We sell farm machines online and need an agricultural spraying drone for growers whose fields are too small or steep for a tractor.
Customers unpack it themselves, and transport damage is our main cause of returns.

1. Volume is 20,000 a year. Ex-works cost should stay under €2,600 without the battery.
2. It carries 20 litres (20 kg), sprays up to 16 litres a minute over a swath of at least 5 m, and shows the pilot what is left.
3. It uses our existing pack: 52.2 V, 15.5 Ah, 6.6 kg. The body is 208 x 140 x 260 mm high and is lowered on side runners; the socket is under an overhanging head. With a full tank it hovers for 6 minutes and keeps a fifth of the charge.
4. Frame and mountings take 400 N along the shaft at every rotor.
5. It weighs at most 40 kg with the pack and no liquid, so that two people can lift it.
6. It takes off from a 3 x 3 m mat.
7. It ships assembled, without the pack, on a 1.2 x 0.8 m pallet and stands at most 0.85 m high there. One person makes it ready without tools. It must refuse to take off if set up wrongly.
8. The feet together take a landing at three times the full weight.
9. It carries our bought guidance set: a front radar 80 mm across and 155 mm high that looks all round, a rear radar, stereo cameras, a tilting pilot camera and two satellite antennas.
10. It works at 0 to 45 °C in dust and crop chemicals, and is rinsed with a hose.
11. Customers replace blades and landing gear, and take the tank out for cleaning, with common hand tools.
12. The maker is a light-metal and plastics works. It doesn't weld aluminium or lay up composites, and its line workers are semi-skilled.

# The design

## What 52 kg asks for

I allow 32 kg for the aircraft with its pack, so it takes off at 52 kg, or 510 N. Four rotors would each hover at 128 N. The structural case of 400 N per rotor is then 3.1 times the weight.

## How many rotors fit the mat

Ideal hover power is T^1.5 / √(2 x 1.2 x disc area). I take 57% from battery to air, and 80% of the pack's 809 Wh.

| Layout | Disc area | Battery power | Hover |
|---|---|---|---|
| 4 rotors of 1.27 m | 5.07 m² | 5.8 kW | 6.7 min |
| 6 of 0.97 m, filling the mat | 4.4 m² | 6.2 kW | 6.3 min |
| 8 of 0.81 m, filling the mat | 4.1 m² | 6.4 kW | 6.0 min |

Four wins on time and needs the fewest motors, controllers and arms, which also serves the cost. The price is that a failed motor brings the aircraft down. The flight controller must therefore take off only inside an area that the pilot has marked out and keeps clear of people, and hold the aircraft within it, with a margin at the edge for how far it can fall from its height and speed. This is still to be programmed and tried. The closest rotors, the rear pair, pass each other by about 50 mm.

## Getting 2.7 m onto a pallet

Detachable arms would need a power plug at each joint, and the rear ones a hose coupling too, all made by the customer. I fold the arms instead and leave the cables uncut. A rigid 1.27 m propeller is longer than the pallet, so the blades fold too.

The arms are 640 mm (rear) and 685 mm (front) from stop face to rotor, but the hinge pins of one side are only about 470 mm apart along the aircraft. Folded arms must therefore lie above each other. The side rails climb 17° toward the nose, and all fold axes lean 10° forward. This puts the two folding planes 224 mm apart. A motor with its propeller stands 137 mm above its arm's axis, so it fits between them.

## Hinge, latch and tube

At 400 N the longer arm loads its hinge with 400 x 0.685 = 274 N m. If the pin alone took this:

- Each bush carries 274,000 / 35.8 = 7.7 kN, or 40 MPa on 12 x 16 mm. The lined bushes are rated at 250 MPa.
- The pin bends with 4.5 kN x 12.6 mm = 57 N m, or 334 MPa. Mild steel would yield, so the 12 mm pin is hardened to class 10.9, which yields at 940 MPa.

A toggle, 5° past centre, pulls the arm's root against a broad stop face. The front rotors' thrust leans 8° toward folding. At 400 N that gives 400 x sin 8° x 0.673 = 37.5 N m, or 37.5 / 0.078 = 480 N in the link. A catch keeps the lever shut. A reed sensor reads a magnet in it, and an open latch blocks take-off.

The arm is a 42 x 2 mm tube. At the root's mouth it sees 400 x 570 / 2,400 = 95 MPa. Aluminium would bear that too, but would add about 0.8 kg over four arms. I buy rolled carbon tube, cut and drilled, since the maker can't lay it up. Its cable slot, 22 mm wide, still sees up to 400 x 0.255 = 102 N m. The stress there has to be worked out, and the supplier must state the tube's strength.

## Balancing tank, pack and nose

The liquid lies 0.09 m behind the centre of lift: 20 x 0.09 = 1.8 kg m. The pack stands just ahead of the tank and the electronics sit in the nose: 6.6 x 0.14 + about 2.5 x 0.4 = 1.9 kg m. The front radar stands on the nose, so that it looks just over the front blade tips.

The tank rests on four load cells, which weigh what is left. Quick-release pins hold it down.

## Liquid path

A boom wide enough for the swath would have to fold as well. Instead, two spinning-disc atomizers hang under the rear rotors, about 1.37 m apart, and the downwash spreads the spray. Each has its own pump and 8 litres a minute. In an 8 mm hose that is 2.7 m/s, and 1.3 m of hose costs about 0.15 bar. The root of the pump's outlet, 5.5 mm wide, is the narrowest point, at 5.6 m/s. The pumps are coupled magnetically, so they need no shaft seal.

## Axes: needed against given

| Axis | Needed | Given |
|---|---|---|
| Rotor, full hover | 7.6 N m (1,270 W at 1,600 rpm, estimated) | 8 N m rated, 17 peak |
| Atomizer disc, 8 l/min at 15,000 rpm | 0.133 x 0.034² x 1,571 = 0.24 N m | 0.09 rated, 0.3 peak |
| Pump, 8 l/min at 1 bar | 13 W of flow | 100 W motor; coupling holds 0.3 N m |
| Camera tilt | 45 g at 20 mm: 0.009 N m | 0.03 N m |
| Arm folds | by hand | toggle and snap catches |

At peak torque a rotor lifts about 285 N; the 400 N is a case for the structure. Each rotor is driven directly and runs on two 6002 bearings.

## Materials and processes at 20,000 a year

| Pieces | Material | Process and what it asks |
|---|---|---|
| Rails, beams | aluminium 6061-T6 | sawn box section; drilled, with rivet nuts |
| Corners, arm roots, leg brackets, motor bells | aluminium 6061-T6 | forged with draft, then machined |
| Stator hubs | aluminium 6061-T6 | sawn from a spoked extrusion, turned |
| Landing loops | aluminium 6061-T6 tube | bent soft, aged, powder coated |
| Blades, motor bases, lances, posts | PA6-GF30 | injection moulded |
| Wetted pump and feed parts | PP-GF30 | injection moulded, threads cut |
| Tank | HDPE | blow moulded; fittings welded on |
| Nose, radomes | ASA | injection moulded |
| Hinge pins | steel 23MnB4 | cold headed, hardened, ground |
| Gaskets | foam, silicone, FKM | die cut or moulded |

The cost aim decides the blades: laid-up carbon would be stiffer, but eight hand-made blades per aircraft don't fit it. The frame is bonded and bolted because nobody welds aluminium here. Pack, radars, cameras, motor windings and magnets, valves, meter and load cells are bought.

## Landing on tube

Three times 510 N is 1,530 N. The full aircraft balances 276 mm ahead of the rear feet and 360 mm behind the front ones, so each rear foot takes 1,530 x 360 / 636 / 2 = 433 N. It lies 89 mm from its leg's upper end in plan, which gives 38.5 N m. In 22 x 1.5 mm tube that is 83 MPa, and up to about 125 at the bolt hole; 6061-T6 yields at 240.

## Cables and hoses

Each arm's power feed runs through the frame and the hinge into the tube, where a slack coil pays out as the arm folds. A slit rubber grip seals the way out of the corner. The spray hoses run under the rear arms, with quick couplings at the flow meter.

## Assembly and service

1. Thread the cables; bond beams, rails and corners, and bolt the rails.
2. Fit the landing gear, then the beam bolts, which also hold its front brackets, and the catches.
3. Build the arms with motors and lances, slide them over their feeds and pin them.
4. Fit nose pan, boards and controllers.
5. Lower the tank with its pumps, pin it and couple the hoses.
6. Close the nose; fit blades and pack.

## Check against the brief

| Need | Verdict |
|---|---|
| Cost | Not costed; moulded blades, sawn rails and the extruded hub serve it. Piece costs and quotes must be summed against €2,600 |
| 20 litres | Met: the tank holds about 26 |
| 16 l/min, 5 m swath | Missed at full disc speed, which the atomizer motors can't hold at this flow; swath with slower discs to be tested |
| Liquid left | Load cells show it; accuracy to be tested |
| Our pack | The 208 mm body passes between guides 214 mm apart; runners and socket to be tried with a pack |
| 6 min hover | 6.7 min estimated, 6.3 with 2 kg more; to be tested |
| 400 N per rotor | Hinge pin and bushes hold by calculation; tube not shown at its slot; frame, motor mountings and whole arm to be tested |
| 40 kg | Met at 32 kg; pieces and wiring may add 2 kg |
| 3 x 3 m mat | Met: about 2.69 x 2.63 m |
| Pallet, 0.85 m high | Met: about 1,015 x 738 x 763 mm |
| No tools, safe set-up | Met for the arms: hand latches, each with a sensor. Missed for the tank's pins and the pack's latch, which have none: before release each needs a sensor that blocks take-off too |
| Landing at three times weight | The tube holds by calculation when all four feet share it; brackets to be tested |
| Guidance set | Carried; views to be tested |
| Heat, chemicals, rinsing | To be tested |
| Repair with hand tools | Met: a landing loop comes off together with its rear bracket, blades with their rotor's two M8 bolts, the tank with four pins, two hose couplings, three plugs and a taped cable |

Weak spots, all still open:

- The rotor motors have only 5% of torque to spare in full hover, which matters at 45 °C; 2 kg more would leave under 2%. Before release each stator needs a temperature sensor that makes the aircraft land before the winding overheats, and a hover with a full tank at 45 °C must show whether larger motors are needed, which would add weight.
- They are open to air and water, with varnished windings. If rinsing or crop chemicals get through the varnish in a test, the windings must be potted.
- At full disc speed the atomizer motors can sustain only about 3 litres a minute each; full flow means slower discs and coarser drops. The buyer must say whether those will do; if not, each disc needs a motor rated for 0.24 N m and, at 380 W, a thicker cable than 0.34 mm² and a larger fuse and plug than 5 A.
- A hard landing on one foot bends its loop. It needs a thicker wall, unless the buyer is content to have loops replaced.
- The pallet leaves only 31 mm for packing at each side. If a transport test damages the arms, they must fold narrower or a larger pallet be asked for.

The model still lacks two changes needed before release: the sensors on the tank's pins and the pack's latch, and the temperature sensors in the stators. For each sensor I have yet to work out its seat, the way of its lead and an input on a circuit board. The latch's sensor must sit on the battery guide, since the pack is given. The stators' leads must pass the controllers' gaskets, and the winding temperature at which the aircraft lands has to be set.

design.py (build123d, millimetres) builds the pieces and their assembly, and ends with product, the parts list, where each made piece names the folder of its shop programs. Its other words: bodies: what moves as one, the first standing still; joins: how the copies of a body hold; joints: a tree, each at 0 in the pose drawn; stops: copies that meet at the end of a range; loops: pins that close a linkage; followers: pushed along until they touch; order: each copy with the way it comes from, and how far; show: about six seconds of the product at work; limbs: a latch, tab or flap that bends as part of its piece; yearly: how many are made in a year; spec: the ratings, loads, sizes and flows of such a product; drives: what moves each axis; tools: tool points with their payload; balances: it walks, flies, swims or balances; harnesses: wires and cables with their ends, holds and runs, cut to length. Part 1 of 4:

FILE: design.py
"""Crop-spraying quadcopter, 20 litres: +x is its right, +y is forward."""

import functools
import math

from build123d import *


# ---------------------------------------------------------------- sizes
DRAFT, RIB_DRAFT, DIE_DRAFT, WALL, STOCK, LEAD_IN = 1, 0.6, 3, 2.5, 1, 0.5
CLEAR = {3: 3.4, 4: 4.5, 5: 5.5, 6: 6.6, 8: 8.4}
PILOT = {2.9: 2.4, 3.5: 2.9, 4.2: 3.4}
SEAL_T, FOAM_GAP, GASKET_T = 1.6, 1.4, 2  # rubber and foam gaskets as squeezed, and both as made
SPACER_D, SPACER_BORE, SPACER_SEAT = 9, 6.4, 9.1  # sleeves that take the clamp of an M6 screw
SPACER_NIP = 0.25  # a sleeve in nylon is this much shorter than the mouldings, so that they are gripped too
INSERT_D, INSERT_L = 5, 8  # heat-set inserts M4, without the knurl of 5.4 that melts into the hole

# Frame. Both cross beams and all four fold axes lean forward by CANT, so the folded arms stack.
CANT, SWEEP, FOLD = 10, 40, 128
CORNER_X, REAR_BEAM, FRONT_BEAM = 180, (-286, 367), (228, 504)
BEAM_W, BEAM_H, BEAM_R = 40, 60, 7
BEAM_WINDOW, BEAM_WINDOW_X = (44, 36, 9), 40
RAIL_X, RAIL_W, RAIL_H, RAIL_R, RAIL_WALL = 140, 30, 45, 3.5, 3
CORNER_W, CORNER_H, CORNER_BACK, SOCKET_DEPTH, SOCKET_PLAY = 48, 68, -112, 55, 0.3
BEAM_BOLTS = [(-97, -9), (-72, -9)]
RAIL_SEAT, RAIL_BOLTS, CHEEK_REACH, CHEEK_T, CHEEK_FACE = 23.4, (17, 42), 72, 8, 20.5
CORNER_WINDOW, MOUTH, THROAT, CHAMBER, CHAMBER_END = (24, 42, 6.5), (32, 40, 12), (26, 34, 10.5), (37, 57, 10.5), -22
GRIP_T, GRIP_HOLE, GRIP_SLIT, GRIP_SEAT, FEED_TIE_X = 5, 12.5, 1, -19, -100
TIE_Y, TIE_SIDE = 59.5, 20
RIVET_NUT_D, RIVET_NUT_L, FRAME_HOLE = {4: 6, 5: 7}, {4: 8.5, 5: 10}, 6.2

# Arm hinge and its toggle latch, in the hinge's frame: x along the arm, y toward the side it folds to.
PIN_AT, PIN_D, PIN_PLAY, PIN_THREAD, EAR_GAP, KNUCKLE_D, KNUCKLE_H = (12, 38), 12, 0.05, 10, 54, 24, 51.8
BUSH_D, BUSH_L, BUSH_FLANGE = 14, 16, 1  # ISO 3547
LEVER_AT, LEVER_PIN, LINK_AT, LINK_PIN, LEVER_CRANK = (8, -38), 6, (30, -40), 5, 112  # the lever lies 5 degrees past centre
LEVER_L, LEVER_RIM, LEVER_BACK, CLEVIS_H, CLEVIS_GAP, CLEVIS_FLOOR = 150, 7, -12, 16, 5.6, 26.5
CATCH_X, CATCH_W, CATCH_FOOT, CATCH_PLAY, CATCH_BOLT, CATCH_GRIP = 136, 14, 47.5, 0.15, 40.5, 11
JAW_W, JAW_T, JAW_MOUTH, JAW_ROOT = 24, 4, 53, (-21.5, 8)
LEVER_SEAT, LINK_SEAT, CRANK_SEAT = LEVER_PIN - 0.03, LINK_PIN - 0.03, LINK_PIN
LATCH_MAGNET, LATCH_MAGNET_X, SENSOR_X, SENSOR_H = (6, 10), 143.5, (153, 173), 6.5
ROOT_D, ROOT_BORE, ROOT_L, TUBE_START, ROOT_SCREW_X, ROOT_PAD, BOND = 51, 39, 115, 30, 85, 29, 0.1
POST_W, POST_H, POST_SCREW = 32, 34, 8.5

# Arms
TUBE_D, TUBE_WALL, TUBE_PAST = 42, 2, 48
REAR_ARM, FRONT_ARM, REAR_ROLL, FRONT_ROLL, WEDGE = 640, 685, 13, 8, 5
BASE_L, BASE_W, BASE_R, BASE_TOP, BASE_BOTTOM = 92, 72, 22, 34, -31
END_VENT, SIDE_VENT = 50, 20
MOTOR_SCREWS = [(x, y) for x in (-19, 19) for y in (-26.5, 26.5)]
PEG_X, PEG_D, PEG_Z, LANCE_WAY = 22, 6, (-26, 29), 16
ESC_X, ESC_L, ESC_W, ESC_R, TRAY_BOTTOM, TRAY_TOP = -203, 128, 60, 7, 12, 35
ESC_LOW, ESC_HIGH, ESC_WALL, ESC_STEP, FINS, FIN_PITCH = 7.8, 16, 2.1, -12, 6, 6.4  # fins thick enough to forge
ESC_SCREWS = [(x, y) for x in (-56, 56) for y in (-22, 22)]
STRAP_SCREWS, STRAP_L, STRAP_GAP = [(x, y) for x in (-14, 14) for y in (-33, 33)], 44, 0.5
WIRE_SLOT, WIRE_SLOT_X, LENS_AT, LENS_D = (56, 22, 10), -24, (-53, 0), 10
PAD_SIZE, PAD_X = (38, 36, 2.5), 29  # as cut; it is squeezed onto the transistors
PHASE_PITCH, PHASE_D, PHASE_Z, SENSOR_WAY, SENSOR_LEAD = 7, 5.4, 29.2, (13, 30.5), 2.6
COVER_FROM, COVER_TO = -138, -84
BOARD_T, PACK_VOLTS, ROTOR_AMPS, PHASE_AMPS = 1.6, 52.2, 35, 50

# Rotor motor, from its seat on the base: a 100 x 28 stator of 36 slots in a bell of 42 poles.
STATOR_D, STATOR_BORE, STACK, STACK_Z, SLOTS, POLES, AIR_GAP = 100, 76, 28, 13, 36, 42, 0.5
BEARING_BORE, BEARING_D, BEARING_W, BEARING_Z = 15, 32, 9, (8, 35)  # 6002
HUB_H, HUB_D, HUB_THREAD, HUB_SHOULDER, BEARING_SEAT = 44, 38, 17, 29, BEARING_D - 0.02
YOKE_D, YOKE_BORE, YOKE_Z = 113, 107, (11, 46)
FAN_D, VANES, BELL_UNDER, BELL_TOP = 145, 24, 52, 55
SHAFT_HEAD, SHAFT_THREAD, RETAINER_D, RETAINER_T = (20, 3), 15, 20, 3
HUB_SCREW_R, LUG_Z, PIVOT_R, SLEEVE_D = 16, (71, 77), 40, 12
WASHER_D, WASHER_T, BLADE_ROOT_T, BLADE_ROOT_W, BLADE_BLEND, CLAMP_T = 30, 1, 12, 44, 57, 4
ROTOR_D, CONING = 1270, 4
BLADE_SKIN, FLUTE_W, FLUTE_Y, FLUTE_END = 3.6, 6, (-13.8, -5, 5, 13.8), 124  # root and neck are cored from below
BLADE = [  # from the pivot, leading edge, trailing edge, thickness, pitch in degrees
    (18, 21, -21, 11.8, 0), (45, 22, -24, 10, 3), (75, 25, -34, 8.4, 12), (110, 28, -47, 6.8, 18), (160, 31, -57, 6, 17),
    (240, 28, -52, 5.2, 14), (340, 23, -42, 4.4, 11), (450, 17, -33, 3.6, 9), (540, 11, -26, 2.8, 7.5), (ROTOR_D / 2 - PIVOT_R, 5, -21, 2.2, 7)]
ROTOR_ANGLES, STOWED_ANGLES, BLADE_FOLD = (90, -72, 70, 42), (102, 87, 78, 93), 88

# Lance and atomizer, from the arm's axis
LANCE_D, LANCE_FLANGE, LANCE_END, SLEEVE_END, ATOMIZER_D = 50, 4, -110, -178, 54
LANCE_SCREW_R, VALVE_TURN = 13, 45
FEED_SCREWS, SMALL_MOTOR_SCREWS = [(x, y) for x in (-22, 22) for y in (-22, 22)], [(0, -14), (0, 14)]
PORT_Z, PORT_D, PORT_END, PORT_THREAD, VALVE_X, VALVE_TOP, VALVE_LEAD_Z = -7.5, 8, 33, 17.5, 43, 68, 44
DISC_D, DISC_Z, DISC_TEETH, SMALL_SHAFT = 68, -208, 24, 5

# Landing gear. A loop is drawn in its own plane: along the aircraft, and up from the feet.
LEG_D, LEG_WALL, LEG_BEND, SPLAY, FOOT_X, FOOT_T, FOOT_L = 22, 1.5, 44, 9, 204, 3, 32
HEEL, TOE, REAR_RAKE, FRONT_RAKE, REAR_LEG, FRONT_LEG = -386, 420, 27, 12, 365, 439
ARCH = [(-258, 0), (-178, 55), (226, 55), (308, 0)]
FEET_Y = (-293, 343)
SOCKET_L, SOCKET_D, SOCKET_FLATS, LEG_BOLT_Z, BRACKET_T = 50, 29, 28, -28, 6
REAR_BRACKET_SCREWS, NOSE_BOLTS = [(0, -168), (0, -142)], [(96, 62), (96, 128)]
BRACE_D, BRACE_WALL, BRACE_Z, BRACE_FLAT, BRACE_EYE, BRACE_CLAMP_L = 16, 1.5, 178, 24, 25, 26
LEG_PLAY, BRACE_SLIT, RADAR_PLATE_T = 0.3, 4, 3
REAR_RADAR, REAR_RADAR_DROP, REAR_RADAR_EARS = (130, 92, 32), 46, [(-30, 0), (30, 0)]
REAR_RADAR_SCREWS = [(x, y) for x in (-52, 52) for y in (-20, 20)]

# Tank: facets as (a point, the outward normal), each also mirrored to the left.
TANK_WALL, TANK_R, TANK_TOP, TANK_FRONT, SUMP_Z, TANK_BLEND = 2.5, 16, 636, 15, 172, 4
TANK_UPPER = [((0, -242, 500), (0.03, -1, 0)), ((0, TANK_FRONT + 4, 500), (0.03, 1, 0)), ((178, 0, 500), (1, 0, 0)), ((0, 0, TANK_TOP), (0.03, 0, 1)),
              ((0, -242, 598), (0.04, -1, 1)), ((178, 0, 600), (1, 0, 1.2)), ((152, -238, 500), (0.7, -1, 0))]
TANK_LOWER = [((0, -226, 400), (0.03, -1, 0)), ((0, TANK_FRONT - 4, 400), (0.03, 1, 0)), ((112, 0, 400), (1, 0, 0)), ((0, 0, 560), (0, 0, 1)),
              ((0, -226, 322), (0.04, -1, -0.92)), ((112, 0, 280), (1, 0, -0.32)), ((0, 0, SUMP_Z), (0.03, 0, -1))]
TANK_PLINTH = [((0, -226, 630), (0.04, -1, 0.25)), ((0, -80, 630), (0.03, 1, 1.2)), ((104, 0, 630), (1, 0, 1.2)), ((0, 0, TANK_TOP + 5), (0.03, 0, 1)), ((0, 0, 590), (0, 0, -1))]
NECK_Y, NECK_D, NECK_TOP, CAP_H, CAP_PITCH = -150, 88, 662, 20, 4
RIDGE_H, RIDGE_TIP, RIDGE_FLANK, RIDGE_Z, CAP_PLAY = 2, 1.2, 15, -13, 0.6
OUTLET_Y, OUTLET_Z, OUTLET_D, PIPE_PITCH, VENT_D = -42, 168, 22, 1.5, 8
SUMP_H, SUMP_SEAL_D, TEE_FLANGE, STRAINER_SEAT, DRAIN_END = 12, 30, 3.6, 16, 33
SUMP_SCREWS = [(10, 21), (-10, 21), (-10, -21), (10, -21)]
CELL_Y, CELL_SCREWS, CELL_H, CELL_BUTTON, SEAT_DEPTH, SHOULDER_DRAFT = (-150, -5), [(0, -19), (0, 19)], 22, 14, 12, 0.02
SEAT_PLAY, TANK_PIN, TANK_PIN_DROP = 1.5, 5, 5
BUNG_Z, BUNG_D = 548, 12
METER_Z, METER_SCREWS, METER_PORT_X = 262, [(-32, 0), (32, 0)], 16

# Pump, along its axis from the middle of the tee
PUMP_Z, UNION_D, COLLAR_L, TEE_END, CASING_END, CUP_END = 133, 30, 15, 28, 57, 80
TEE_HAND, CASING_HAND, TEE_THREAD_END, CASING_THREAD_END = "right", "left", 20.3, 38.5  # M30 x 1.5 on the tee, M30 x 1.5 LH on the casing
COLLAR_GROOVE_D, COLLAR_GROOVE_W = 30.4, 4
PUMP_STAND_OFF = 12  # from its seat, while the collar's mouth passes the end of the tee
PUMP_MOTOR_Z, PUMP_MOTOR_L = 89, 34  # both pumps pass between the rails when the tank is lifted out
PUMP_FLANGE, PUMP_FOOT_Z, PUMP_FOOT_T, PUMP_FEET = 4, 72, 3, [(0, -35), (0, 35)]
VOLUTE_D, OUTLET_AT, OUTLET_L, SPINDLE_D, IMPELLER_D = 54, (18, 49), 44, 4, 42
CARBON_D, CARBON_L, CARBON_FLANGE_D, CARBON_FLANGE_T, CARBON_GRIP = 6, 6, 8, 1.5, 0.04  # the impeller's bushes
PUMP_SCREWS = [(x, y) for x in (-26, 26) for y in (-14, 14)]

# Battery, 14 cells, 15.5 Ah
BATTERY_W, BATTERY_Y, BATTERY_Z = 208, (52, 192), (352, 612)
GUIDE_Y, GUIDE_W, GUIDE_Z, GUIDE_DEPTH, GUIDE_SCREW, RUNNER_TOP, RUNNER_PLAY = 108, 64, (430, 560), 18, 11, 546, 0.3
PLUG_Y, PLUG_SIZE, PLUG_H, PLUG_FLANGE, PLUG_SCREWS, PLUG_STOP, PLUG_PLAY = 300, (84, 26, 4), 16, (116, 40, 6), [(-50, 0), (50, 0)], 8, 1.5
BAR_X, BAR_W, BAR_T, BAR_BEND, BAR_RUN, BAR_END, TERMINAL_W, TERMINAL_H = 13, 16, 2.5, 3, 34, 9, 13, 12

# Nose: its rim, the lean of its walls above and below the rim, and the facets of its top.
NOSE_RIM_Z, NOSE_LUG_TOP, NOSE_TOP, NOSE_R = 484, 488.4, 574, 10
NOSE_RIM = [(-118, 264), (118, 264), (156, 312), (138, 428), (82, 492), (-82, 492)]
NOSE_LEAN_UP, NOSE_LEAN_DOWN = (2, 3, 3, 4, 4), (2, 6, 10, 16, 14)
NOSE_SHOULDER, NOSE_BROW = ((154, 0, 548), (1.3, 0, 1)), ((0, 489, 538), (0, 1, 1.15))
NOSE_CHEEK = ((121, 416, 545), (1.1, 0.46, 1))  # falls away under the tips of the front blades
NOSE_LUGS = [(s * x, y) for x, y in ((142, 288), (153, 358), (138, 432), (62, 496)) for s in (-1, 1)]
LAMP_Z, LAMP_SCREWS, EYE_X, EYE_Z = 510, [(-17, 0), (17, 0)], 58, 556
LAMP_HOLE, EYE_HOLE, GROMMET_HOLE = 14, 12.2, 10
RADAR_Y, RADOME_D, RADOME_Z, RADAR_TOP = 388, 104, 594, 748
RADAR_SCREWS = [(x, y) for x in (-24, 24) for y in (-24, 24)]
MAST_AT, MAST_H, MAST_SCREWS = (102, 354), 54, [(0, -19), (0, 19)]
BOARD_Z, POWER_Y, POWER_SIZE, FLIGHT_Y, FLIGHT_SIZE = 478, 324, (170, 92), 420, (120, 70)
POWER_SCREWS = [(-79, 40), (79, 40), (-79, -40), (79, -40), (0, -12)]
FEED_X, PAN_DRAIN = (34, 58, -34, -58), (40, 228)
FLIGHT_SCREWS, DAMPER_HOLE, DAMPER_T = [(x, y) for x in (-54, 54) for y in (-29, 29)], 5, 2.5
AERIAL_AT, CAMERA_Y, CAMERA_SCREWS, CAMERA_DROP, CAMERA_WAY = (92, 176), 225, [(-10, 0), (10, 0)], 28, (-52, 196)
CAMERA_PLATE_T, CAMERA_PLATE_W, CAMERA_PLATE_END, CAMERA_BEND, GIMBAL_X, GIMBAL_SCREWS = 3, 30, 18, 4, -30, [(0, -9), (0, 9)]

# Spray module on the rear beam
BOX_SIZE, BOX_WALL, BOX_BOLTS, BOX_BOARD_Z = (128, 62, 24), 2.2, [(-8, -16), (8, -16)], 8.5
BOX_SCREWS = [(x, y) for x in (-58.5, 58.5) for y in (-25.5, 25.5)]
BOX_LUGS, BOX_CABLES, BOX_WAY_Z = [(0, -34.2), (0, 34.2)], (3.8, 3.8, 6.2, 3.8), 13
SPRAY_SIZE, SPRAY_Y, SPRAY_SCREWS, BOX_WAYS = (106, 38), 8, [(-49, 15), (49, 15), (0, 15)], (-42, -22, 12, 42)


# ---------------------------------------------------------------- places
def point(frame, x=0, y=0, z=0):
    return (frame * Pos(x, y, z)).position


def way(frame, x=0, y=0, z=0):
    return (point(frame, x, y, z) - point(frame)).normalized()


def polar(r, count, start=0):
    return [(r * math.cos(a), r * math.sin(a)) for a in (math.radians(start + 360 * k / count) for k in range(count))]


def slope(degrees):
    return math.tan(math.radians(degrees))


SIDES = (1, -1)
FLIP = Rot(180, 0, 0)
rear_beam, front_beam = (Pos(0, *at) * Rot(-CANT, 0, 0) for at in (REAR_BEAM, FRONT_BEAM))
rail_run = point(front_beam, y=-RAIL_SEAT) - point(rear_beam, y=RAIL_SEAT)
RAIL_L, RAIL_RISE = rail_run.length, math.degrees(math.atan2(rail_run.Z, rail_run.Y))
RAIL_MITRE = RAIL_RISE + CANT
BEAM_L = 2 * (CORNER_X + CORNER_BACK + SOCKET_DEPTH)
deck = Pos(point(rear_beam, y=RAIL_SEAT) + rail_run / 2) * Rot(RAIL_RISE, 0, 0)
rails = [deck * Pos(s * RAIL_X, 0, 0) for s in SIDES]
rail_in_corner = Pos(RAIL_X - CORNER_X, RAIL_SEAT, 0) * Rot(RAIL_MITRE, 0, 0)
CHEEK_BOLTS = [tuple(point(rail_in_corner, y=y))[1:] for y in RAIL_BOLTS]

# The arms in turn: rear right, front right, rear left, front left.
ARM_NAMES = ("rear right", "front right", "rear left", "front left")
ARMS, REAR, UPRIGHT, ANTICLOCKWISE = range(4), (0, 2), (0, 3), (0, 3)  # a rear rotor's drag yaws the aircraft the same way as its leaning thrust
corners = [rear_beam * Pos(CORNER_X, 0, 0), front_beam * Pos(CORNER_X, 0, 0) * FLIP,
           rear_beam * Pos(-CORNER_X, 0, 0) * Rot(0, 180, 0), front_beam * Pos(-CORNER_X, 0, 0) * Rot(0, 0, 180)]
upright = [Location() if k in UPRIGHT else FLIP for k in ARMS]
hinge_in_corner = Rot(0, 0, -SWEEP)
hinges = [at * hinge_in_corner for at in corners]
arms = [at * up for at, up in zip(hinges, upright)]
ARM_LENGTHS, ARM_ROLLS = (REAR_ARM, FRONT_ARM) * 2, (REAR_ROLL, FRONT_ROLL, -REAR_ROLL, -FRONT_ROLL)
tips = [at * Pos(length, 0, 0) * Rot(roll, 0, 0) for at, length, roll in zip(arms, ARM_LENGTHS, ARM_ROLLS)]
bases = [tips[k] * Rot(0, 0, 0 if k in REAR else 180) * Rot(0, WEDGE, 0) for k in ARMS]
motors = [bases[k] * Pos(0, 0, BASE_TOP) * Rot(0, 0, 0 if k in REAR else 180) for k in ARMS]
rotors = [at * Rot(0, 0, angle) for at, angle in zip(motors, ROTOR_ANGLES)]
pivots = [at * Rot(0, 0, turn) * Pos(PIVOT_R, 0, LUG_Z[1]) for at in rotors for turn in (0, 180)]
BLADE_STACK = BLADE_ROOT_T + 2 * WASHER_T
controllers = [at * Pos(ESC_X, 0, 0) for at in tips]
tube_in_base = Plane(Rot(0, -WEDGE, 0))
LINK_RUN = Vector(LEVER_AT[0] + LEVER_CRANK - LINK_AT[0], LEVER_AT[1] - LINK_AT[1])
folded = Pos(*PIN_AT) * Rot(0, 0, FOLD) * Pos(-PIN_AT[0], -PIN_AT[1])
folded_catch = point(hinge_in_corner * folded, CATCH_X + 2 * CATCH_W) - Vector(0.25, 0)  # the folded tube lies a little off the rail, and meets the edge of its catch
TOGGLE_SWING = sum(math.degrees(math.acos((LEVER_CRANK ** 2 + LINK_RUN.length ** 2 - span.length ** 2) / (2 * LEVER_CRANK * LINK_RUN.length)))
                   for span in (point(arm, *LINK_AT) - Vector(LEVER_AT) for arm in (Location(), folded)))
POST_RISE = (folded_catch.Y - RAIL_SEAT) * slope(RAIL_MITRE)
POST_REACH = folded_catch.X + CORNER_X - RAIL_X - RAIL_W / 2
posts = [corners[k] * Pos(folded_catch) * Rot(90 if k < 2 else -90, 0, 0) for k in ARMS]
atomizers = [bases[k] * Pos(0, 0, SLEEVE_END) * Rot(0, 0, VALVE_TURN * s) for k, s in zip(REAR, SIDES)]
LANCE_SCREWS, SLEEVE_SCREWS = polar(LANCE_SCREW_R, 4), polar(LANCE_SCREW_R, 4, VALVE_TURN)

FOOT_Z = LEG_D / 2 + FOOT_T
loops = [Pos(s * FOOT_X, 0, FOOT_Z) * Rot(0, -s * SPLAY, 0) * Plane.YZ.location for s in SIDES]
legs_in_loop = [Pos(y, 0, 0) * Rot(0, 0, rake) * Pos(0, length, 0) * Plane.ZX.location
                for y, rake, length in ((HEEL, -REAR_RAKE, REAR_LEG), (TOE, FRONT_RAKE, FRONT_LEG))]
LOOP_PATH = [tuple(point(legs_in_loop[0]))[:2], (HEEL, 0), *ARCH, (TOE, 0), tuple(point(legs_in_loop[1]))[:2]]
legs = [loop * leg for loop in loops for leg in legs_in_loop]
belly = front_beam * Pos(0, 0, -CORNER_H / 2)
bracket_seats = [Plane(legs[0].inverse() * rails[0] * Pos(0, 0, -RAIL_H / 2)), Plane(legs[1].inverse() * belly)]
brace_normal = Vector(1, 0, 0).cross(way(legs[0], z=1))
brace_clamps = [Plane(point(at, z=(BRACE_Z - point(at).Z) / way(at, z=1).Z), x_dir=brace_normal.cross(way(at, z=1)) * s, z_dir=way(at, z=1)).location
                for at, s in zip(legs[::2], SIDES)]
brace_eye = point(brace_clamps[0], BRACE_EYE)
brace = Plane((0, brace_eye.Y, brace_eye.Z), x_dir=(1, 0, 0), z_dir=brace_normal).location
radar_ears = Pos(point(brace)) * Rot(90, 0, 0) * Pos(0, 0, BRACE_D / 2)
rear_radar = radar_ears * Pos(0, -REAR_RADAR_DROP - BRACE_D / 2, RADAR_PLATE_T)

cells = [at * Pos(0, y, RAIL_H / 2) for at in rails for y in CELL_Y]
tank_seats = [at * Plane((0, y, RAIL_H / 2 + CELL_H + SHOULDER_DRAFT * CELL_BUTTON / 2), z_dir=(-s * SHOULDER_DRAFT, 0, 1)).location for at, s in zip(rails, SIDES) for y in CELL_Y]
neck = Pos(0, NECK_Y, NECK_TOP)
outlet = Pos(0, OUTLET_Y, OUTLET_Z)
bung = Pos(0, TANK_UPPER[0][0][1], BUNG_Z) * Rot(90, 0, 0)
tee = Pos(0, OUTLET_Y, PUMP_Z)
pumps = [tee * Rot(0, 90 * s, 0) for s in SIDES]
hangers = [tee * Rot(0, 0, 90 - 90 * s) * Pos(PUMP_FOOT_Z, 0, PUMP_FOOT_T / 2) for s in SIDES]
meter = Pos(0, TANK_FRONT - 4, METER_Z) * Rot(90, 180, 0)
GUIDE_SCREW_Z = point(deck).Z + (GUIDE_Y - point(deck).Y) * slope(RAIL_RISE)
guides = [Pos(s * (RAIL_X - RAIL_W / 2), GUIDE_Y, GUIDE_SCREW_Z) * Rot(90, -90 * s, 0) for s in SIDES]
power_board, flight_board = Pos(0, POWER_Y, BOARD_Z), Pos(0, FLIGHT_Y, BOARD_Z)
terminals = [Pos(s * BAR_X, PLUG_Y + BAR_RUN, BOARD_Z + BOARD_T + TERMINAL_H) for s in SIDES]
battery_plug = Pos(0, PLUG_Y, NOSE_TOP - WALL - FOAM_GAP)
BAR_RISE = point(battery_plug).Z - PLUG_H - point(terminals[0]).Z
radar = Pos(0, RADAR_Y, NOSE_TOP)
masts = [Pos(s * MAST_AT[0], MAST_AT[1], NOSE_TOP) for s in SIDES]
aerials = [belly * Pos(s * AERIAL_AT[0], AERIAL_AT[1], 0) * FLIP for s in SIDES]
camera_mount = belly * Pos(0, CAMERA_Y, 0)
gimbal = camera_mount * Pos(GIMBAL_X, 0, -CAMERA_DROP) * Rot(0, 90, 0)
spray_box = rear_beam * Pos(0, -BEAM_W / 2, 0) * Rot(90, 0, 0)
spray_board = spray_box * Pos(0, SPRAY_Y, BOX_BOARD_Z)


def nose_walls(leans, up):
    """The facets that stand on the nose's rim, leaning inward above it (up = 1) or below it (up = -1)."""
    return [(((a[0] + b[0]) / 2, (a[1] + b[1]) / 2, NOSE_RIM_Z), Vector(b[1] - a[1], a[0] - b[0]).normalized() + Vector(0, 0, up * slope(lean)))
            for a, b, lean in zip(NOSE_RIM, NOSE_RIM[1:], leans)]


def on_facet(facet, side, z, x=None):
    """A place on a facet at the height z, looking outward."""
    at, normal = Vector(facet[0]), Vector(facet[1]).normalized()
    level = Vector(0, 0, 1).cross(normal).normalized()
    uphill = normal.cross(level)
    at += uphill * ((z - at.Z) / uphill.Z) + Vector(x or 0, 0, 0)
    return Plane((side * at.X, at.Y, at.Z), x_dir=(level.X, side * level.Y, 0), z_dir=(side * normal.X, normal.Y, normal.Z)).location


lamps = [on_facet(nose_walls(NOSE_LEAN_UP, 1)[3], s, LAMP_Z) for s in SIDES]
eyes = [on_facet(NOSE_BROW, s, EYE_Z, EYE_X) for s in SIDES]


# ---------------------------------------------------------------- sketches and features
def outline(points, r=0):
    with BuildSketch() as sketch:
        with BuildLine():
            Polyline(*points, close=True)
        make_face()
        if r:
            fillet(sketch.vertices(), r)
    return sketch.sketch


def oblong(w, h, r=0, places=((0, 0),)):
    with BuildSketch() as sketch:
        with Locations(*places):
            RectangleRounded(w, h, r) if r else Rectangle(w, h)
    return sketch.sketch


def discs(d, places=((0, 0),)):
    with BuildSketch() as sketch:
        with Locations(*places):
            Circle(d / 2)
    return sketch.sketch


def spokes(r0, r1, w, count, start=0):
    with BuildSketch() as sketch:
        with PolarLocations((r0 + r1) / 2, count, start):
            Rectangle(r1 - r0, w)
    return sketch.sketch


def belt(circles):
    """The outline drawn tight round circles (x, y, r), which are listed anticlockwise."""
    runs = []
    for (x0, y0, r0), (x1, y1, r1) in zip(circles, circles[1:] + circles[:1]):
        a = math.atan2(y1 - y0, x1 - x0) - math.acos((r0 - r1) / math.hypot(x1 - x0, y1 - y0))
        out = Vector(math.cos(a), math.sin(a))
        runs.append((Vector(x0, y0) + out * r0, Vector(x1, y1) + out * r1))
    with BuildSketch() as sketch:
        with BuildLine():
            for (a, b), (c, _) in zip(runs, runs[1:] + runs[:1]):
                Line(a, b)
                TangentArc(b, c, tangent=b - a)
        make_face()
    return sketch.sketch


def webbed(places, r, reach, root_r):
    """Screw bosses of the radius r, each on a web that ends in root_r at that reach from the axis."""
    with BuildSketch() as sketch:
        for x, y in places:
            share = reach / math.hypot(x, y)
            add(belt([(x, y, r), (share * x, share * y, root_r)]))
    return sketch.sketch


def pad(sketch, z0, z1, draft=0, on=Plane.XY, mode=Mode.ADD):
    """Extrudes a sketch on a plane from z0 to z1; with draft it narrows toward z1."""
    solids = extrude(sketch, abs(z1 - z0), dir=(0, 0, 1), mode=Mode.PRIVATE).solids()
    if draft:
        solids = [s.draft(s.faces() - s.faces().filter_by(Plane.XY), Plane.XY, draft) for s in solids]
    add([on.offset(z0).location * (s if z1 > z0 else s.mirror(Plane.XY)) for s in solids], mode=mode)


def pocket(sketch, z0, z1, draft=0, on=Plane.XY):
    pad(sketch, z0, z1, draft, on, Mode.SUBTRACT)


def parted(sketch, below, above, z=0, draft=DRAFT, on=Plane.XY):
    """Extrudes a sketch both ways from a parting line at z, with draft."""
    for end in (below, above):
        pad(sketch, z, end, draft, on)


def holes(d, places, z0, z1, on=Plane.XY):
    pocket(discs(d, places), z0, z1, on=on)


def pilots(screw, places, mouth, end):
    """Cored holes for thread-forming screws."""
    pocket(discs(PILOT[screw], places), mouth, end, RIB_DRAFT)


def spun(profile, on=Plane.XY, mode=Mode.ADD):
    """Revolves a profile of (radius, z) about a plane's normal; a third number rounds that corner."""
    with BuildSketch() as sketch:
        add(outline([p[:2] for p in profile]))
        for r, z, *corner in profile:
            if corner:
                fillet(sketch.vertices().sort_by_distance((r, z, 0))[0], corner[0])
    add(on.location * revolve(Plane.XZ * sketch.sketch, Axis.Z, mode=Mode.PRIVATE), mode=mode)


def tapped(d, pitch, depth, on):
    """A blind thread that goes in along a plane's normal, drilled three pitches deeper."""
    r, end = (d - pitch) / 2, depth + 3 * pitch
    spun([(0, 0), (d / 2, 0), (d / 2, depth), (r, depth), (r, end), (0, end + r / slope(59))], on, Mode.SUBTRACT)


def faceted(facets, r, inset=0):
    """A body of flat facets with edges rounded to r, or the room inside a wall of that inset."""
    with BuildPart() as body:
        Box(2000, 2000, 2000)
        for at, normal in facets:
            at, normal = Vector(at), Vector(normal).normalized()
            for s in SIDES if abs(normal.X) > 1e-6 else (1,):
                split(bisect_by=Plane((s * at.X, at.Y, at.Z), z_dir=(s * normal.X, normal.Y, normal.Z)).offset(-r), keep=Keep.BOTTOM)
        offset(amount=r - inset, kind=Kind.ARC)
    return body.part


def ring(bore, d, t):
    with BuildPart() as piece:
        spun([(bore / 2, 0), (d / 2, 0), (d / 2, t), (bore / 2, t)])
    return piece.part


def mirrored(part, about):
    with BuildPart() as piece:
        add(part)
        mirror(about=about, mode=Mode.REPLACE)
    return piece.part


def bare_board(size, screws, more=(), hole=3.2):
    with BuildPart() as piece:
        pad(oblong(*size, 3), 0, BOARD_T)
        for d, places in ((hole, screws), *more):
            holes(d, places, 0, BOARD_T)
    return piece.part


# ---------------------------------------------------------------- frame
BEAM_HOLES = [(s * (CORNER_X + x), y) for s in SIDES for x, y in BEAM_BOLTS]
RAIL_HOLES = [(s * (RAIL_L / 2 - y), 0) for s in SIDES for y in RAIL_BOLTS]
post_screws = [at * Pos(4 - POST_REACH, POST_RISE, s * POST_SCREW) * Rot(0, 90, 0) for at in posts for s in SIDES]
guide_screws = [at * Pos(0, s * GUIDE_SCREW, 3) for at in guides for s in SIDES]
RIVET_NUTS = [*REAR_BRACKET_SCREWS, (0, TIE_Y)]


def rail_side_threads(k):
    """The rivet nuts in the side walls of rail k, as (x, y, z): clip posts outside, the battery guide inside."""
    places = [point(rails[k].inverse() * at) for at in post_screws[4 * k:4 * k + 4] + guide_screws[2 * k:2 * k + 2]]
    return [(math.copysign(RAIL_W / 2, p.X), p.Y, p.Z) for p in places]


def make_cross_beam():
    with BuildPart() as piece:
        pad(oblong(BEAM_W, BEAM_H, BEAM_R), -BEAM_L / 2, BEAM_L / 2, on=Plane.YZ)
        pocket(oblong(BEAM_W - 2 * WALL, BEAM_H - 2 * WALL, BEAM_R - WALL), -BEAM_L / 2, BEAM_L / 2, on=Plane.YZ)
        holes(FRAME_HOLE, BEAM_HOLES, -BEAM_H, BEAM_H)
        pocket(oblong(*BEAM_WINDOW, [(s * BEAM_WINDOW_X, 0) for s in SIDES]), 0, BEAM_W, on=Plane.XZ)
        holes(RIVET_NUT_D[4], BOX_BOLTS, 0, BEAM_W, on=Plane.XZ)
    return piece.part


def side_rail(k):
    with BuildPart() as piece:
        pad(oblong(RAIL_W, RAIL_H, RAIL_R), -RAIL_L, RAIL_L, on=Plane.XZ)
        pocket(oblong(RAIL_W - 2 * RAIL_WALL, RAIL_H - 2 * RAIL_WALL, RAIL_R - RAIL_WALL), -RAIL_L, RAIL_L, on=Plane.XZ)
        for s in SIDES:
            split(bisect_by=Plane((0, s * RAIL_L / 2, 0), z_dir=(0, s, -s * slope(RAIL_MITRE))), keep=Keep.BOTTOM)
        holes(SPACER_SEAT, RAIL_HOLES, -RAIL_W, RAIL_W, on=Plane.YZ)
        holes(RIVET_NUT_D[5], RIVET_NUTS, 0, -RAIL_H)
        holes(RIVET_NUT_D[4], [(x, y + at) for at in CELL_Y for x, y in CELL_SCREWS], 0, RAIL_H)
        for x, y, z in rail_side_threads(k):
            holes(RIVET_NUT_D[5], [(y, z)], 0, x, on=Plane.YZ)
    return piece.part


def make_right_rail():
    return side_rail(0)


def make_left_rail():
    return side_rail(1)


def make_rail_sleeve():
    """Stands across the rail between a corner's cheeks: the bolt comes up solid, and the bond keeps its thickness."""
    return ring(SPACER_BORE, SPACER_D, RAIL_W + 2 * BOND)


def make_middle_beam():
    half = RAIL_X + RAIL_W / 2
    with BuildPart() as piece:
        pad(oblong(TIE_SIDE, TIE_SIDE, 3), -half, half, on=Plane.YZ)
        pocket(oblong(TIE_SIDE - 4, TIE_SIDE - 4, 1), -half, half, on=Plane.YZ)
        holes(CLEAR[5], [(s * RAIL_X, 0) for s in SIDES], -TIE_SIDE, TIE_SIDE)
    return piece.part


stop_face = Plane(hinge_in_corner * Plane.YZ.location)


def cheek_block():
    with BuildPart() as block:
        parted(oblong(RAIL_W + 2 * CHEEK_T, CHEEK_REACH - 10, 6, [(RAIL_X - CORNER_X, (CHEEK_REACH + 10) / 2)]), -CORNER_H / 2, 50, draft=DIE_DRAFT)
    return block.part


@functools.cache
def corner_forging():
    w, h = CORNER_W / 2, CORNER_H / 2
    pin, latch = point(hinge_in_corner, *PIN_AT), point(hinge_in_corner, *LEVER_AT)
    with BuildPart() as cheeks:
        add(cheek_block())
        pad(oblong(200, 300), 0.5 - RAIL_H / 2, RAIL_H / 2 - 0.5, on=Plane(rail_in_corner), mode=Mode.INTERSECT)
    with BuildPart() as piece:
        for plan in (oblong(-CORNER_BACK - 12, 2 * w, 5, [(CORNER_BACK / 2 - 6, 0)]), belt([(-40, -14, 6), (latch.X, latch.Y, 10), (pin.X, pin.Y, 15), (-16, 15, 6)])):
            with BuildPart() as lump:
                parted(plan, -h, h, draft=DIE_DRAFT)
                fillet([edge for face in lump.faces().filter_by(Plane.XY) for edge in face.edges()], 2.5)
        add(cheeks.part)
    return piece.part


@functools.cache
def make_right_corner():
    cheek_x = RAIL_X - CORNER_X
    with BuildPart() as piece:
        add(corner_forging())
        pocket(oblong(BEAM_W + SOCKET_PLAY, BEAM_H + SOCKET_PLAY, BEAM_R - 0.5), CORNER_BACK, CORNER_BACK + SOCKET_DEPTH, on=Plane.YZ)
        pocket(oblong(*CHAMBER), CORNER_BACK, CHAMBER_END, on=Plane.YZ)
        pocket(oblong(*MOUTH), 30, GRIP_SEAT, on=Plane.YZ)
        pocket(oblong(*THROAT), GRIP_SEAT, CHAMBER_END, on=Plane.YZ)
        pocket(oblong(200, EAR_GAP), 0, 40, on=stop_face)
        pocket(oblong(200, EAR_GAP), CORNER_W / 2 + 0.2, 60, on=Plane.XZ)
        pocket(oblong(100, EAR_GAP, places=[(36, 0)]), -CORNER_W / 2 - 0.2, -60, on=Plane.XZ)
        pocket(oblong(RAIL_W + SOCKET_PLAY, 200, places=[(cheek_x, 0)]), -RAIL_SEAT, -100, on=Plane.XZ)
        pocket(oblong(*CORNER_WINDOW, [(cheek_x, 0)]), -16, -30, on=Plane.XZ)
        for s in SIDES:
            holes(14, CHEEK_BOLTS, cheek_x + s * CHEEK_FACE, cheek_x + s * (CHEEK_FACE + 4), on=Plane.YZ)
        holes(FRAME_HOLE, CHEEK_BOLTS, cheek_x - 25, cheek_x + 25, on=Plane.YZ)
        holes(FRAME_HOLE, BEAM_BOLTS, -CORNER_H, CORNER_H)
        holes(PIN_D, [PIN_AT], -CORNER_H, CORNER_H, on=Plane(hinge_in_corner))
        holes(LEVER_SEAT, [LEVER_AT], -CORNER_H, CORNER_H, on=Plane(hinge_in_corner))
    return piece.part


def make_left_corner():
    return mirrored(make_right_corner(), Plane.XY)


GRIP_SIZE = (MOUTH[0] + 1, MOUTH[1] + 1, MOUTH[2] + 0.5)


def make_cable_grip():
    """Shuts a corner's mouth against spray and holds the arm's feed. It is opened round the feed, and the mouth squeezes its slit shut."""
    with BuildPart() as piece:
        pad(oblong(*GRIP_SIZE), 0, GRIP_T)
        holes(GRIP_HOLE, [(0, 0)], 0, GRIP_T)
        pocket(spokes(0, GRIP_SIZE[1], GRIP_SLIT, 1, 90), 0, GRIP_T)
    return piece.part


# ---------------------------------------------------------------- arm hinge and latch
def root_forging():
    r, h = ROOT_D / 2, KNUCKLE_H / 2
    with BuildPart() as piece:
        spun([(0, 1), (r - 0.5, 1), (r, 60), (r - 1, ROOT_L + STOCK, 1.5), (0, ROOT_L + STOCK + r * slope(2 * DIE_DRAFT))], Plane.YZ)
        parted(oblong(10, 62, 3, [(2.7, 5)]), 0.2 - h, h - 0.2, draft=DIE_DRAFT)
        parted(oblong(16, 34, 2, [(PIN_AT[0] - 3, 19)]), 4 - h, h - 4, draft=DIE_DRAFT)
        parted(discs(KNUCKLE_D, [PIN_AT]), -h - STOCK, h + STOCK, draft=DIE_DRAFT)
        parted(outline([(PIN_AT[0], 20), (75, 20), (PIN_AT[0] + 3, PIN_AT[1] + 9)]), -3, 3, draft=DIE_DRAFT)
        parted(discs(14, [(ROOT_SCREW_X, 0)]), -ROOT_PAD, ROOT_PAD, draft=DIE_DRAFT)
        parted(belt([(*LINK_AT, 6), (LINK_AT[0] + 14, -20, 2), (LINK_AT[0] - 10, -20, 2)]), -CLEVIS_H / 2, CLEVIS_H / 2, draft=DIE_DRAFT)
    return piece.part


def make_arm_root():
    bore, h = TUBE_D / 2 + BOND, KNUCKLE_H / 2
    with BuildPart() as piece:
        add(root_forging())
        pad(oblong(200, 200), 0, ROOT_L, on=Plane.YZ, mode=Mode.INTERSECT)
        pocket(oblong(200, CLEVIS_GAP), CLEVIS_FLOOR, 60, on=Plane.XZ)
        spun([(0, 0), (ROOT_BORE / 2, 0), (ROOT_BORE / 2, TUBE_START), (bore, TUBE_START), (bore, ROOT_L - LEAD_IN), (bore + LEAD_IN, ROOT_L), (0, ROOT_L)], Plane.YZ, Mode.SUBTRACT)
        for s in SIDES:
            holes(KNUCKLE_D + 2, [PIN_AT], s * h, s * (h + 2))
        r = BUSH_D / 2
        spun([(0, -h), (r + LEAD_IN, -h), (r, LEAD_IN - h), (r, h - LEAD_IN), (r + LEAD_IN, h), (0, h)], Plane((*PIN_AT, 0)), Mode.SUBTRACT)
        holes(LINK_SEAT, [LINK_AT], -CLEVIS_H, CLEVIS_H)
        holes(5, [(ROOT_SCREW_X, 0)], -ROOT_PAD, ROOT_PAD)
    return piece.part


PIN_R, PIN_TIP, PIN_KEY, PIN_SOCKET = (PIN_D - PIN_PLAY) / 2, -CORNER_H - 16, 8, (6, 2)
PIN_PROFILE = [(0, 6), (9.5, 6), (10, 5.5), (10, 0), (PIN_R, 0), (PIN_R, 0.8 - CORNER_H), (4.5, -CORNER_H - 0.7), (4.5, -CORNER_H - 1.2),
               (PIN_THREAD / 2, -CORNER_H - 1.7), (PIN_THREAD / 2, PIN_TIP + 0.8), (4.2, PIN_TIP), (0, PIN_TIP)]


def make_hinge_pin():
    with BuildPart() as piece:
        spun(PIN_PROFILE)
        pocket(hexagon(PIN_KEY), *PIN_SOCKET)
    return piece.part


def flanged_bush():
    bore, r = PIN_D / 2 + 0.02, BUSH_D / 2 + 0.02
    with BuildPart() as piece:
        spun([(bore + LEAD_IN, BUSH_FLANGE), (10, BUSH_FLANGE), (10, 0), (r, 0), (r, 1 - BUSH_L), (r - 0.4, -BUSH_L), (bore, -BUSH_L), (bore, BUSH_FLANGE - LEAD_IN)])
    return piece.part


def lever_moulding():
    def side_view(x0, x1, wide, narrow, r):
        return outline([(x0, -wide), (14, -wide), (60, -narrow), (x1, -narrow), (x1, narrow), (60, narrow), (14, wide), (x0, wide)], r)
    with BuildPart() as piece:
        pad(side_view(-6.5, LEVER_L, 25, 11, 4), -LEVER_RIM, -LEVER_BACK, RIB_DRAFT, Plane.XZ)
        fillet(piece.faces().sort_by(Axis.Y)[0].edges(), 2.5)
        pocket(side_view(-4, LEVER_L - WALL, 21.3, CATCH_W / 2 + 0.3, 1.5), -LEVER_RIM, -LEVER_BACK - WALL, RIB_DRAFT, Plane.XZ)
        holes(LEVER_PIN + 0.2, [(0, 0)], -30, 30)
        (d, length), magnet = LATCH_MAGNET, [(LATCH_MAGNET_X, 0)]
        pad(discs(d + 4, magnet), -LEVER_BACK - 1, -LEVER_RIM, RIB_DRAFT, Plane.XZ)
        pocket(discs(d + 0.3, magnet), -LEVER_RIM, length - LEVER_RIM, RIB_DRAFT, Plane.XZ)
        pocket(discs(d - 1.5, magnet), length - LEVER_RIM, -LEVER_BACK - WALL, RIB_DRAFT, Plane.XZ)
    return piece.part


LEVER_BOLT = (CATCH_X - LEVER_AT[0], -CATCH_BOLT - LEVER_AT[1])


def make_latch_lever():
    with BuildPart() as piece:
        add(lever_moulding())
        holes(CRANK_SEAT, [(LEVER_CRANK, 0)], -30, 30)
        holes(CLEAR[4], [LEVER_BOLT], -30, 30)
    return piece.part


def make_tube_catch():
    """Jaws that snap over an arm tube with about 60 N: on the latch lever as its second catch, and on the frame for the folded arm."""
    r, foot = TUBE_D / 2 + 0.05, CATCH_FOOT - CATCH_PLAY
    with BuildSketch() as jaws:
        Circle(r + JAW_T)
        Circle(r, mode=Mode.SUBTRACT)
        add(outline([(0, 0), (2 * r, -2 * r * slope(JAW_MOUTH)), (2 * r, 2 * r * slope(JAW_MOUTH))]), mode=Mode.SUBTRACT)
        fillet(jaws.vertices().filter_by_position(Axis.X, 0, r), 1.6)
    with BuildPart() as piece:
        parted(oblong(foot - r - 1, CATCH_W, 1, [(-(foot + r + 1) / 2, 0)]), -CATCH_W / 2, CATCH_W / 2, draft=RIB_DRAFT)
        for s in SIDES:
            pocket(oblong(19.5, CATCH_W - 5, 1, [(12.25 - CATCH_FOOT, 0)]), s * CATCH_W / 2, s * 4, RIB_DRAFT)
            pocket(oblong(11, CATCH_W - 5.5, 1, [(16.25 - CATCH_FOOT, 0)]), s * 4, s * 1.2, RIB_DRAFT)
        parted(jaws.sketch, -JAW_W / 2, JAW_W / 2, draft=RIB_DRAFT)
        holes(CLEAR[4], [(-CATCH_BOLT, 0)], -CATCH_W, CATCH_W, on=Plane.XZ)
    return piece.part


def make_clip_post():
    """Carries a catch out from the rail to where the folded arm lies: a plate, a strut and a fork on one web."""
    back, seat, w, out = -POST_REACH, -CATCH_FOOT, CATCH_W / 2 + 0.1, CATCH_GRIP
    knee, top = POST_RISE - POST_H / 2, POST_RISE + POST_H / 2
    shoulder = [(seat, out), (seat - 4, out)]
    with BuildPart() as piece:
        parted(outline([(back, top), (back, knee), (seat - 4, -out), (seat + 14, -out), (seat + 14, -w), (seat, -w), (seat, w), (seat + 14, w), (seat + 14, out),
                        shoulder[1], (seat - 4, 6 - out), (back + 4, knee + 0.5), (back + 4, top)]), -POST_W / 2, POST_W / 2, draft=RIB_DRAFT)
        pad(outline([(back, -POST_W / 2), (back + 4, -POST_W / 2), (seat + 14, -w), (seat + 14, w), (back + 4, POST_W / 2), (back, POST_W / 2)]), 2 * out, -2 * top,
            on=Plane.XZ, mode=Mode.INTERSECT)
        parted(outline([(back + 2, top - 1), (back + 2, knee), (seat - 3, 2 - out), (seat - 2, out - 1), shoulder[0]]), -1.5, 1.5)
        holes(CLEAR[5], [(POST_RISE, s * POST_SCREW) for s in SIDES], back - 1, back + 5, on=Plane.YZ)
        holes(CLEAR[4], [(-CATCH_BOLT, 0)], -2 * out, 2 * out, on=Plane.XZ)
    return piece.part


# ---------------------------------------------------------------- landing gear
def make_landing_loop():
    with BuildPart() as piece:
        with BuildLine() as path:
            FilletPolyline(*LOOP_PATH, radius=LEG_BEND)
        with BuildSketch(Plane(legs_in_loop[0])):
            Circle(LEG_D / 2)
            Circle(LEG_D / 2 - LEG_WALL, mode=Mode.SUBTRACT)
        sweep(path=path.wire())
        holes(CLEAR[5], [tuple(point(at, z=LEG_BOLT_Z))[:2] for at in legs_in_loop], -LEG_D, LEG_D)
    return piece.part


BRACKET_PLANS = [[(-14, -232), (30, -232), (30, -178), (10, -132), (-14, -132)], [(72, -14), (140, -14), (156, 100), (156, 138), (84, 138), (72, 30)]]
BRACKET_RIBS = [[], [(132, -8), (88, 96)]]

@functools.cache
def bracket_forging(k):
    """A socket for a leg under a flange, all drawn along the leg: k = 0 at the rear, 1 at the front, where it is ribbed and also carries the nose."""
    seat = bracket_seats[k]
    drop = BRACKET_T / seat.z_dir.Z
    plan = outline(BRACKET_PLANS[k], 8).face()
    with BuildPart() as piece:
        spun([(0, -SOCKET_L), (SOCKET_D / 2, -SOCKET_L, 1), (SOCKET_D / 2 + 2 * SOCKET_L * slope(2), SOCKET_L), (0, SOCKET_L)])
        for end in BRACKET_RIBS[k]:
            tip = seat.from_local_coords(end) - Vector(0, 0, drop - 1)
            reach, along = math.hypot(tip.X, tip.Y), Rot(0, 0, math.degrees(math.atan2(tip.Y, tip.X)))
            with BuildPart() as rib:
                pad(outline([(-1.4, -SOCKET_L), (1.4, -SOCKET_L), (6.4, 90), (-6.4, 90)]), 0, reach, on=Plane(along * Plane.YZ.location))
                pad(outline([(0, 2 - SOCKET_L), (reach, tip.Z), (reach, 90), (0, 90)]), -8, 8,
                    on=Plane(along * Plane.XZ.location), mode=Mode.INTERSECT)
        split(bisect_by=seat.offset(-1), keep=Keep.BOTTOM)
        loft([seat * plan, Pos(0, 0, -drop) * (seat * Face(plan.outer_wire().offset_2d(-0.5)))], ruled=True)
    return piece.part


BRACKET_HOLES = [[(CLEAR[5], REAR_BRACKET_SCREWS)], [(CLEAR[6], [(CORNER_X + x, -y) for x, y in BEAM_BOLTS]), (5, NOSE_BOLTS)]]


@functools.cache
def leg_bracket(k):
    with BuildPart() as piece:
        add(bracket_forging(k))
        holes(LEG_D + LEG_PLAY, [(0, 0)], -SOCKET_L, 0)
        pocket(oblong(10, 30, places=[(s * (SOCKET_FLATS / 2 + 5), 0) for s in SIDES]), -SOCKET_L, LEG_BOLT_Z + 8)
        holes(CLEAR[5], [(0, LEG_BOLT_Z)], -SOCKET_D / 2, SOCKET_D / 2, on=Plane.YZ)
        for d, places in BRACKET_HOLES[k]:
            holes(d, places, 0, -BRACKET_T - 1, on=bracket_seats[k])
    return piece.part


def make_rear_right_bracket():
    return leg_bracket(0)


def make_front_right_bracket():
    return leg_bracket(1)


def make_rear_left_bracket():
    return mirrored(leg_bracket(0), Plane.YZ)


def make_front_left_bracket():
    return mirrored(leg_bracket(1), Plane.YZ)


def make_foot():
    with BuildPart() as piece:
        spun([(LEG_D / 2, -FOOT_L / 2), (FOOT_Z, -FOOT_L / 2, 2), (FOOT_Z, FOOT_L / 2, 2), (LEG_D / 2, FOOT_L / 2)], Plane.YZ)
        pocket(oblong(FOOT_L, FOOT_Z, places=[(0, FOOT_Z)]), -8, 8)
    return piece.part


def brace_clamp_section():
    with BuildSketch() as section:
        Circle(LEG_D / 2 + 3)
        with Locations((BRACE_EYE / 2 + 4, 0)):
            RectangleRounded(BRACE_EYE + 8, 2 * BRACE_WALL + 7, 1)
        Circle(LEG_D / 2, mode=Mode.SUBTRACT)
    return section.sketch


def make_brace_clamp():
    with BuildPart() as piece:
        pad(brace_clamp_section(), -BRACE_CLAMP_L / 2, BRACE_CLAMP_L / 2)
        pocket(oblong(2 * BRACE_EYE, BRACE_SLIT, places=[(BRACE_EYE, 0)]), -BRACE_CLAMP_L, BRACE_CLAMP_L)
        holes(CLEAR[5], [(BRACE_EYE, 0)], -10, 10, on=Plane.XZ)
    return piece.part


radar_on_brace = Plane(brace.inverse() * radar_ears)


def make_rear_brace():
    """A tube with both ends pressed flat."""
    end, run_out = brace_eye.X + 9, 1.2 * BRACE_D
    flat_w, round_end = math.pi * (BRACE_D - BRACE_WALL) / 2 + BRACE_WALL, end - BRACE_FLAT - run_out

    def pressed(share, inset=0):
        w, t = BRACE_D + share * (flat_w - BRACE_D) - 2 * inset, BRACE_D + share * (2 * BRACE_WALL - BRACE_D) - 2 * inset
        return Plane.YZ.offset(round_end + share * run_out) * (belt([((w - t) / 2, 0, t / 2), ((t - w) / 2, 0, t / 2)]) if share else discs(w))
    with BuildPart() as piece:
        loft([pressed(0), pressed(1)], ruled=True)
        extrude(pressed(1), BRACE_FLAT, dir=(1, 0, 0))
        loft([pressed(0, BRACE_WALL), pressed(0.97, BRACE_WALL)], ruled=True, mode=Mode.SUBTRACT)
        add(Plane.YZ * ring(BRACE_D - 2 * BRACE_WALL, BRACE_D, round_end))
        holes(CLEAR[5], [(brace_eye.X, 0)], -BRACE_D, BRACE_D)
        mirror(about=Plane.YZ)
        holes(CLEAR[4], REAR_RADAR_EARS, 1, -BRACE_D - 1, on=radar_on_brace)
    return piece.part


# ---------------------------------------------------------------- arm tip
def arm_tube(k):
    """Rolled carbon tube, bought cut and drilled."""
    tip = Pos(ARM_LENGTHS[k], 0, 0) * Rot(ARM_ROLLS[k], 0, 0)
    base = Plane(arms[k].inverse() * bases[k])
    with BuildPart() as piece:
        add(Plane.YZ.offset(TUBE_START) * ring(TUBE_D - 2 * TUBE_WALL, TUBE_D, ARM_LENGTHS[k] + TUBE_PAST - TUBE_START))
        holes(5.1, [(ROOT_SCREW_X, 0)], -TUBE_D, TUBE_D)
        pocket(oblong(*WIRE_SLOT, [(ESC_X + WIRE_SLOT_X, 0)]), 0, TUBE_D, on=Plane(tip))
        holes(4, [(ESC_X + FEED_TIE_X, 5 * s) for s in SIDES], 0, -TUBE_D, on=Plane(tip))  # the feed's tie is drawn tight from outside
        holes(PEG_D + 0.1, [(PEG_X, 0)], -TUBE_D, TUBE_D, on=base)
        if k in REAR:
            holes(LANCE_WAY, [(0, 0)], 0, -TUBE_D, on=base)
    return piece.part


along_tube = Plane(tube_in_base.location * Plane.YZ.location)


def make_motor_base():
    """The ribbed saddle under a motor, with four vents that let air in under the stator hub. Its seat leans by WEDGE, and it is turned round on the front arms."""
    peg = [(PEG_X, 0)]
    with BuildPart() as room:
        for plan in (oblong(BASE_L - 5.6, BASE_W - 5.6, BASE_R - 2.8), oblong(BASE_L + 10, END_VENT), oblong(SIDE_VENT, BASE_W + 10)):
            pad(plan, BASE_TOP, -6, RIB_DRAFT)
        split(bisect_by=tube_in_base.offset(3.5), keep=Keep.TOP)
        holes(TUBE_D + 6, [(0, 0)], -BASE_L, BASE_L, on=along_tube)
        pocket(oblong(2.8, 2 * BASE_W, places=[(x, 0) for x in {x for x, _ in MOTOR_SCREWS} | {0}]), -6, BASE_TOP, RIB_DRAFT)
        pocket(oblong(2 * BASE_L, 2.8), -6, BASE_TOP, RIB_DRAFT)
        pocket(discs(15, MOTOR_SCREWS), -6, BASE_TOP, RIB_DRAFT)
        pocket(discs(PEG_D + 6, peg), 0, PEG_Z[1] + WALL, RIB_DRAFT)
    with BuildPart() as piece:
        pad(oblong(BASE_L, BASE_W, BASE_R), -6, BASE_TOP, RIB_DRAFT)
        split(bisect_by=tube_in_base, keep=Keep.TOP)
        add(room.part, mode=Mode.SUBTRACT)
        holes(TUBE_D + BOND, [(0, 0)], -BASE_L, BASE_L, on=along_tube)
        holes(PEG_D + 0.1, peg, 0, PEG_Z[1] + 0.2)
        pocket(discs(SPACER_SEAT + 0.8, MOTOR_SCREWS), BASE_TOP, -6, RIB_DRAFT)
    return piece.part


def make_base_cover():
    floor = BASE_BOTTOM + WALL
    with BuildPart() as room:
        pad(oblong(BASE_L - 2 * WALL, BASE_W - 2 * WALL, BASE_R - WALL), 6, floor, DRAFT)
        fillet(room.faces().sort_by(Axis.Z)[0].edges(), 1.5)
        pocket(oblong(2.6, BASE_W, places=[(x, 0) for x in {x for x, _ in MOTOR_SCREWS}]), floor, 6, RIB_DRAFT)
        pocket(discs(15, MOTOR_SCREWS), floor, 6, RIB_DRAFT)
        pocket(discs(PEG_D + 6, [(PEG_X, 0)]), floor, 6, RIB_DRAFT)
    with BuildPart() as piece:
        pad(oblong(BASE_L, BASE_W, BASE_R), 6, BASE_BOTTOM, DRAFT)
        fillet(piece.faces().sort_by(Axis.Z)[0].edges(), 3.5)
        add(room.part, mode=Mode.SUBTRACT)
        split(bisect_by=tube_in_base, keep=Keep.BOTTOM)
        holes(TUBE_D + BOND, [(0, 0)], -BASE_L, BASE_L, on=along_tube)
        holes(PEG_D + 0.1, [(PEG_X, 0)], 0, PEG_Z[0])
        pocket(discs(SPACER_SEAT + 0.7, MOTOR_SCREWS), BASE_BOTTOM, 6, RIB_DRAFT)
        holes(LANCE_WAY, [(0, 0)], BASE_BOTTOM, floor)
    return piece.part


def make_motor_sleeve():
    """Takes a motor screw's clamp from its washer to the stator hub, past the nylon and the tube."""
    return ring(SPACER_BORE, SPACER_D, BASE_TOP - BASE_BOTTOM - SPACER_NIP)


def make_lance_sleeve():
    return ring(SPACER_BORE, SPACER_D, BASE_TOP - BASE_BOTTOM + LANCE_FLANGE - SPACER_NIP)


def make_arm_cap():
    r = TUBE_D / 2 - TUBE_WALL
    with BuildPart() as piece:
        spun([(0, 9), (r + 5, 9, 5), (r + 5, 0), (r + 0.9, 0), (r + 0.8, -9), (r - 1, -11), (r - 3.5, -11), (r - 4, 5, 2), (0, 5)])
    return piece.part


def make_lead_cover():
    """A hood over the three phase leads, tied on the tube."""
    with BuildPart() as piece:
        with BuildSketch(Plane.YZ.offset(COVER_FROM)):
            add(outline([(-15, 0), (15, 0), (13, 38), (-13, 38)], 6))
            add(outline([(-12.4, -5), (12.4, -5), (11, 36), (-11, 36)], 4), mode=Mode.SUBTRACT)
            Circle(TUBE_D / 2 + BOND / 2, mode=Mode.SUBTRACT)
        extrude(amount=COVER_TO - COVER_FROM)
        pad(oblong(COVER_TO - COVER_FROM, TUBE_D, places=[((COVER_FROM + COVER_TO) / 2, 0)]), 12, TUBE_D, DRAFT, mode=Mode.INTERSECT)
    return piece.part


# ---------------------------------------------------------------- speed controller
TRAY_RIM = TRAY_TOP - SEAL_T
PHASE_WAYS = [(PHASE_PITCH * k, PHASE_Z) for k in (-1, 0, 1)]


def tray_notches():
    """The notches in the tray's ends, each with its side: for the phase leads, and for the latch sensor's."""
    return [(outline([(-13, TRAY_TOP + 4), (-12, 23.5), (12, 23.5), (13, TRAY_TOP + 4)], 2), 1), (belt([(*SENSOR_WAY, 3.5), (SENSOR_WAY[0], TRAY_TOP + 5, 4)]), -1)]
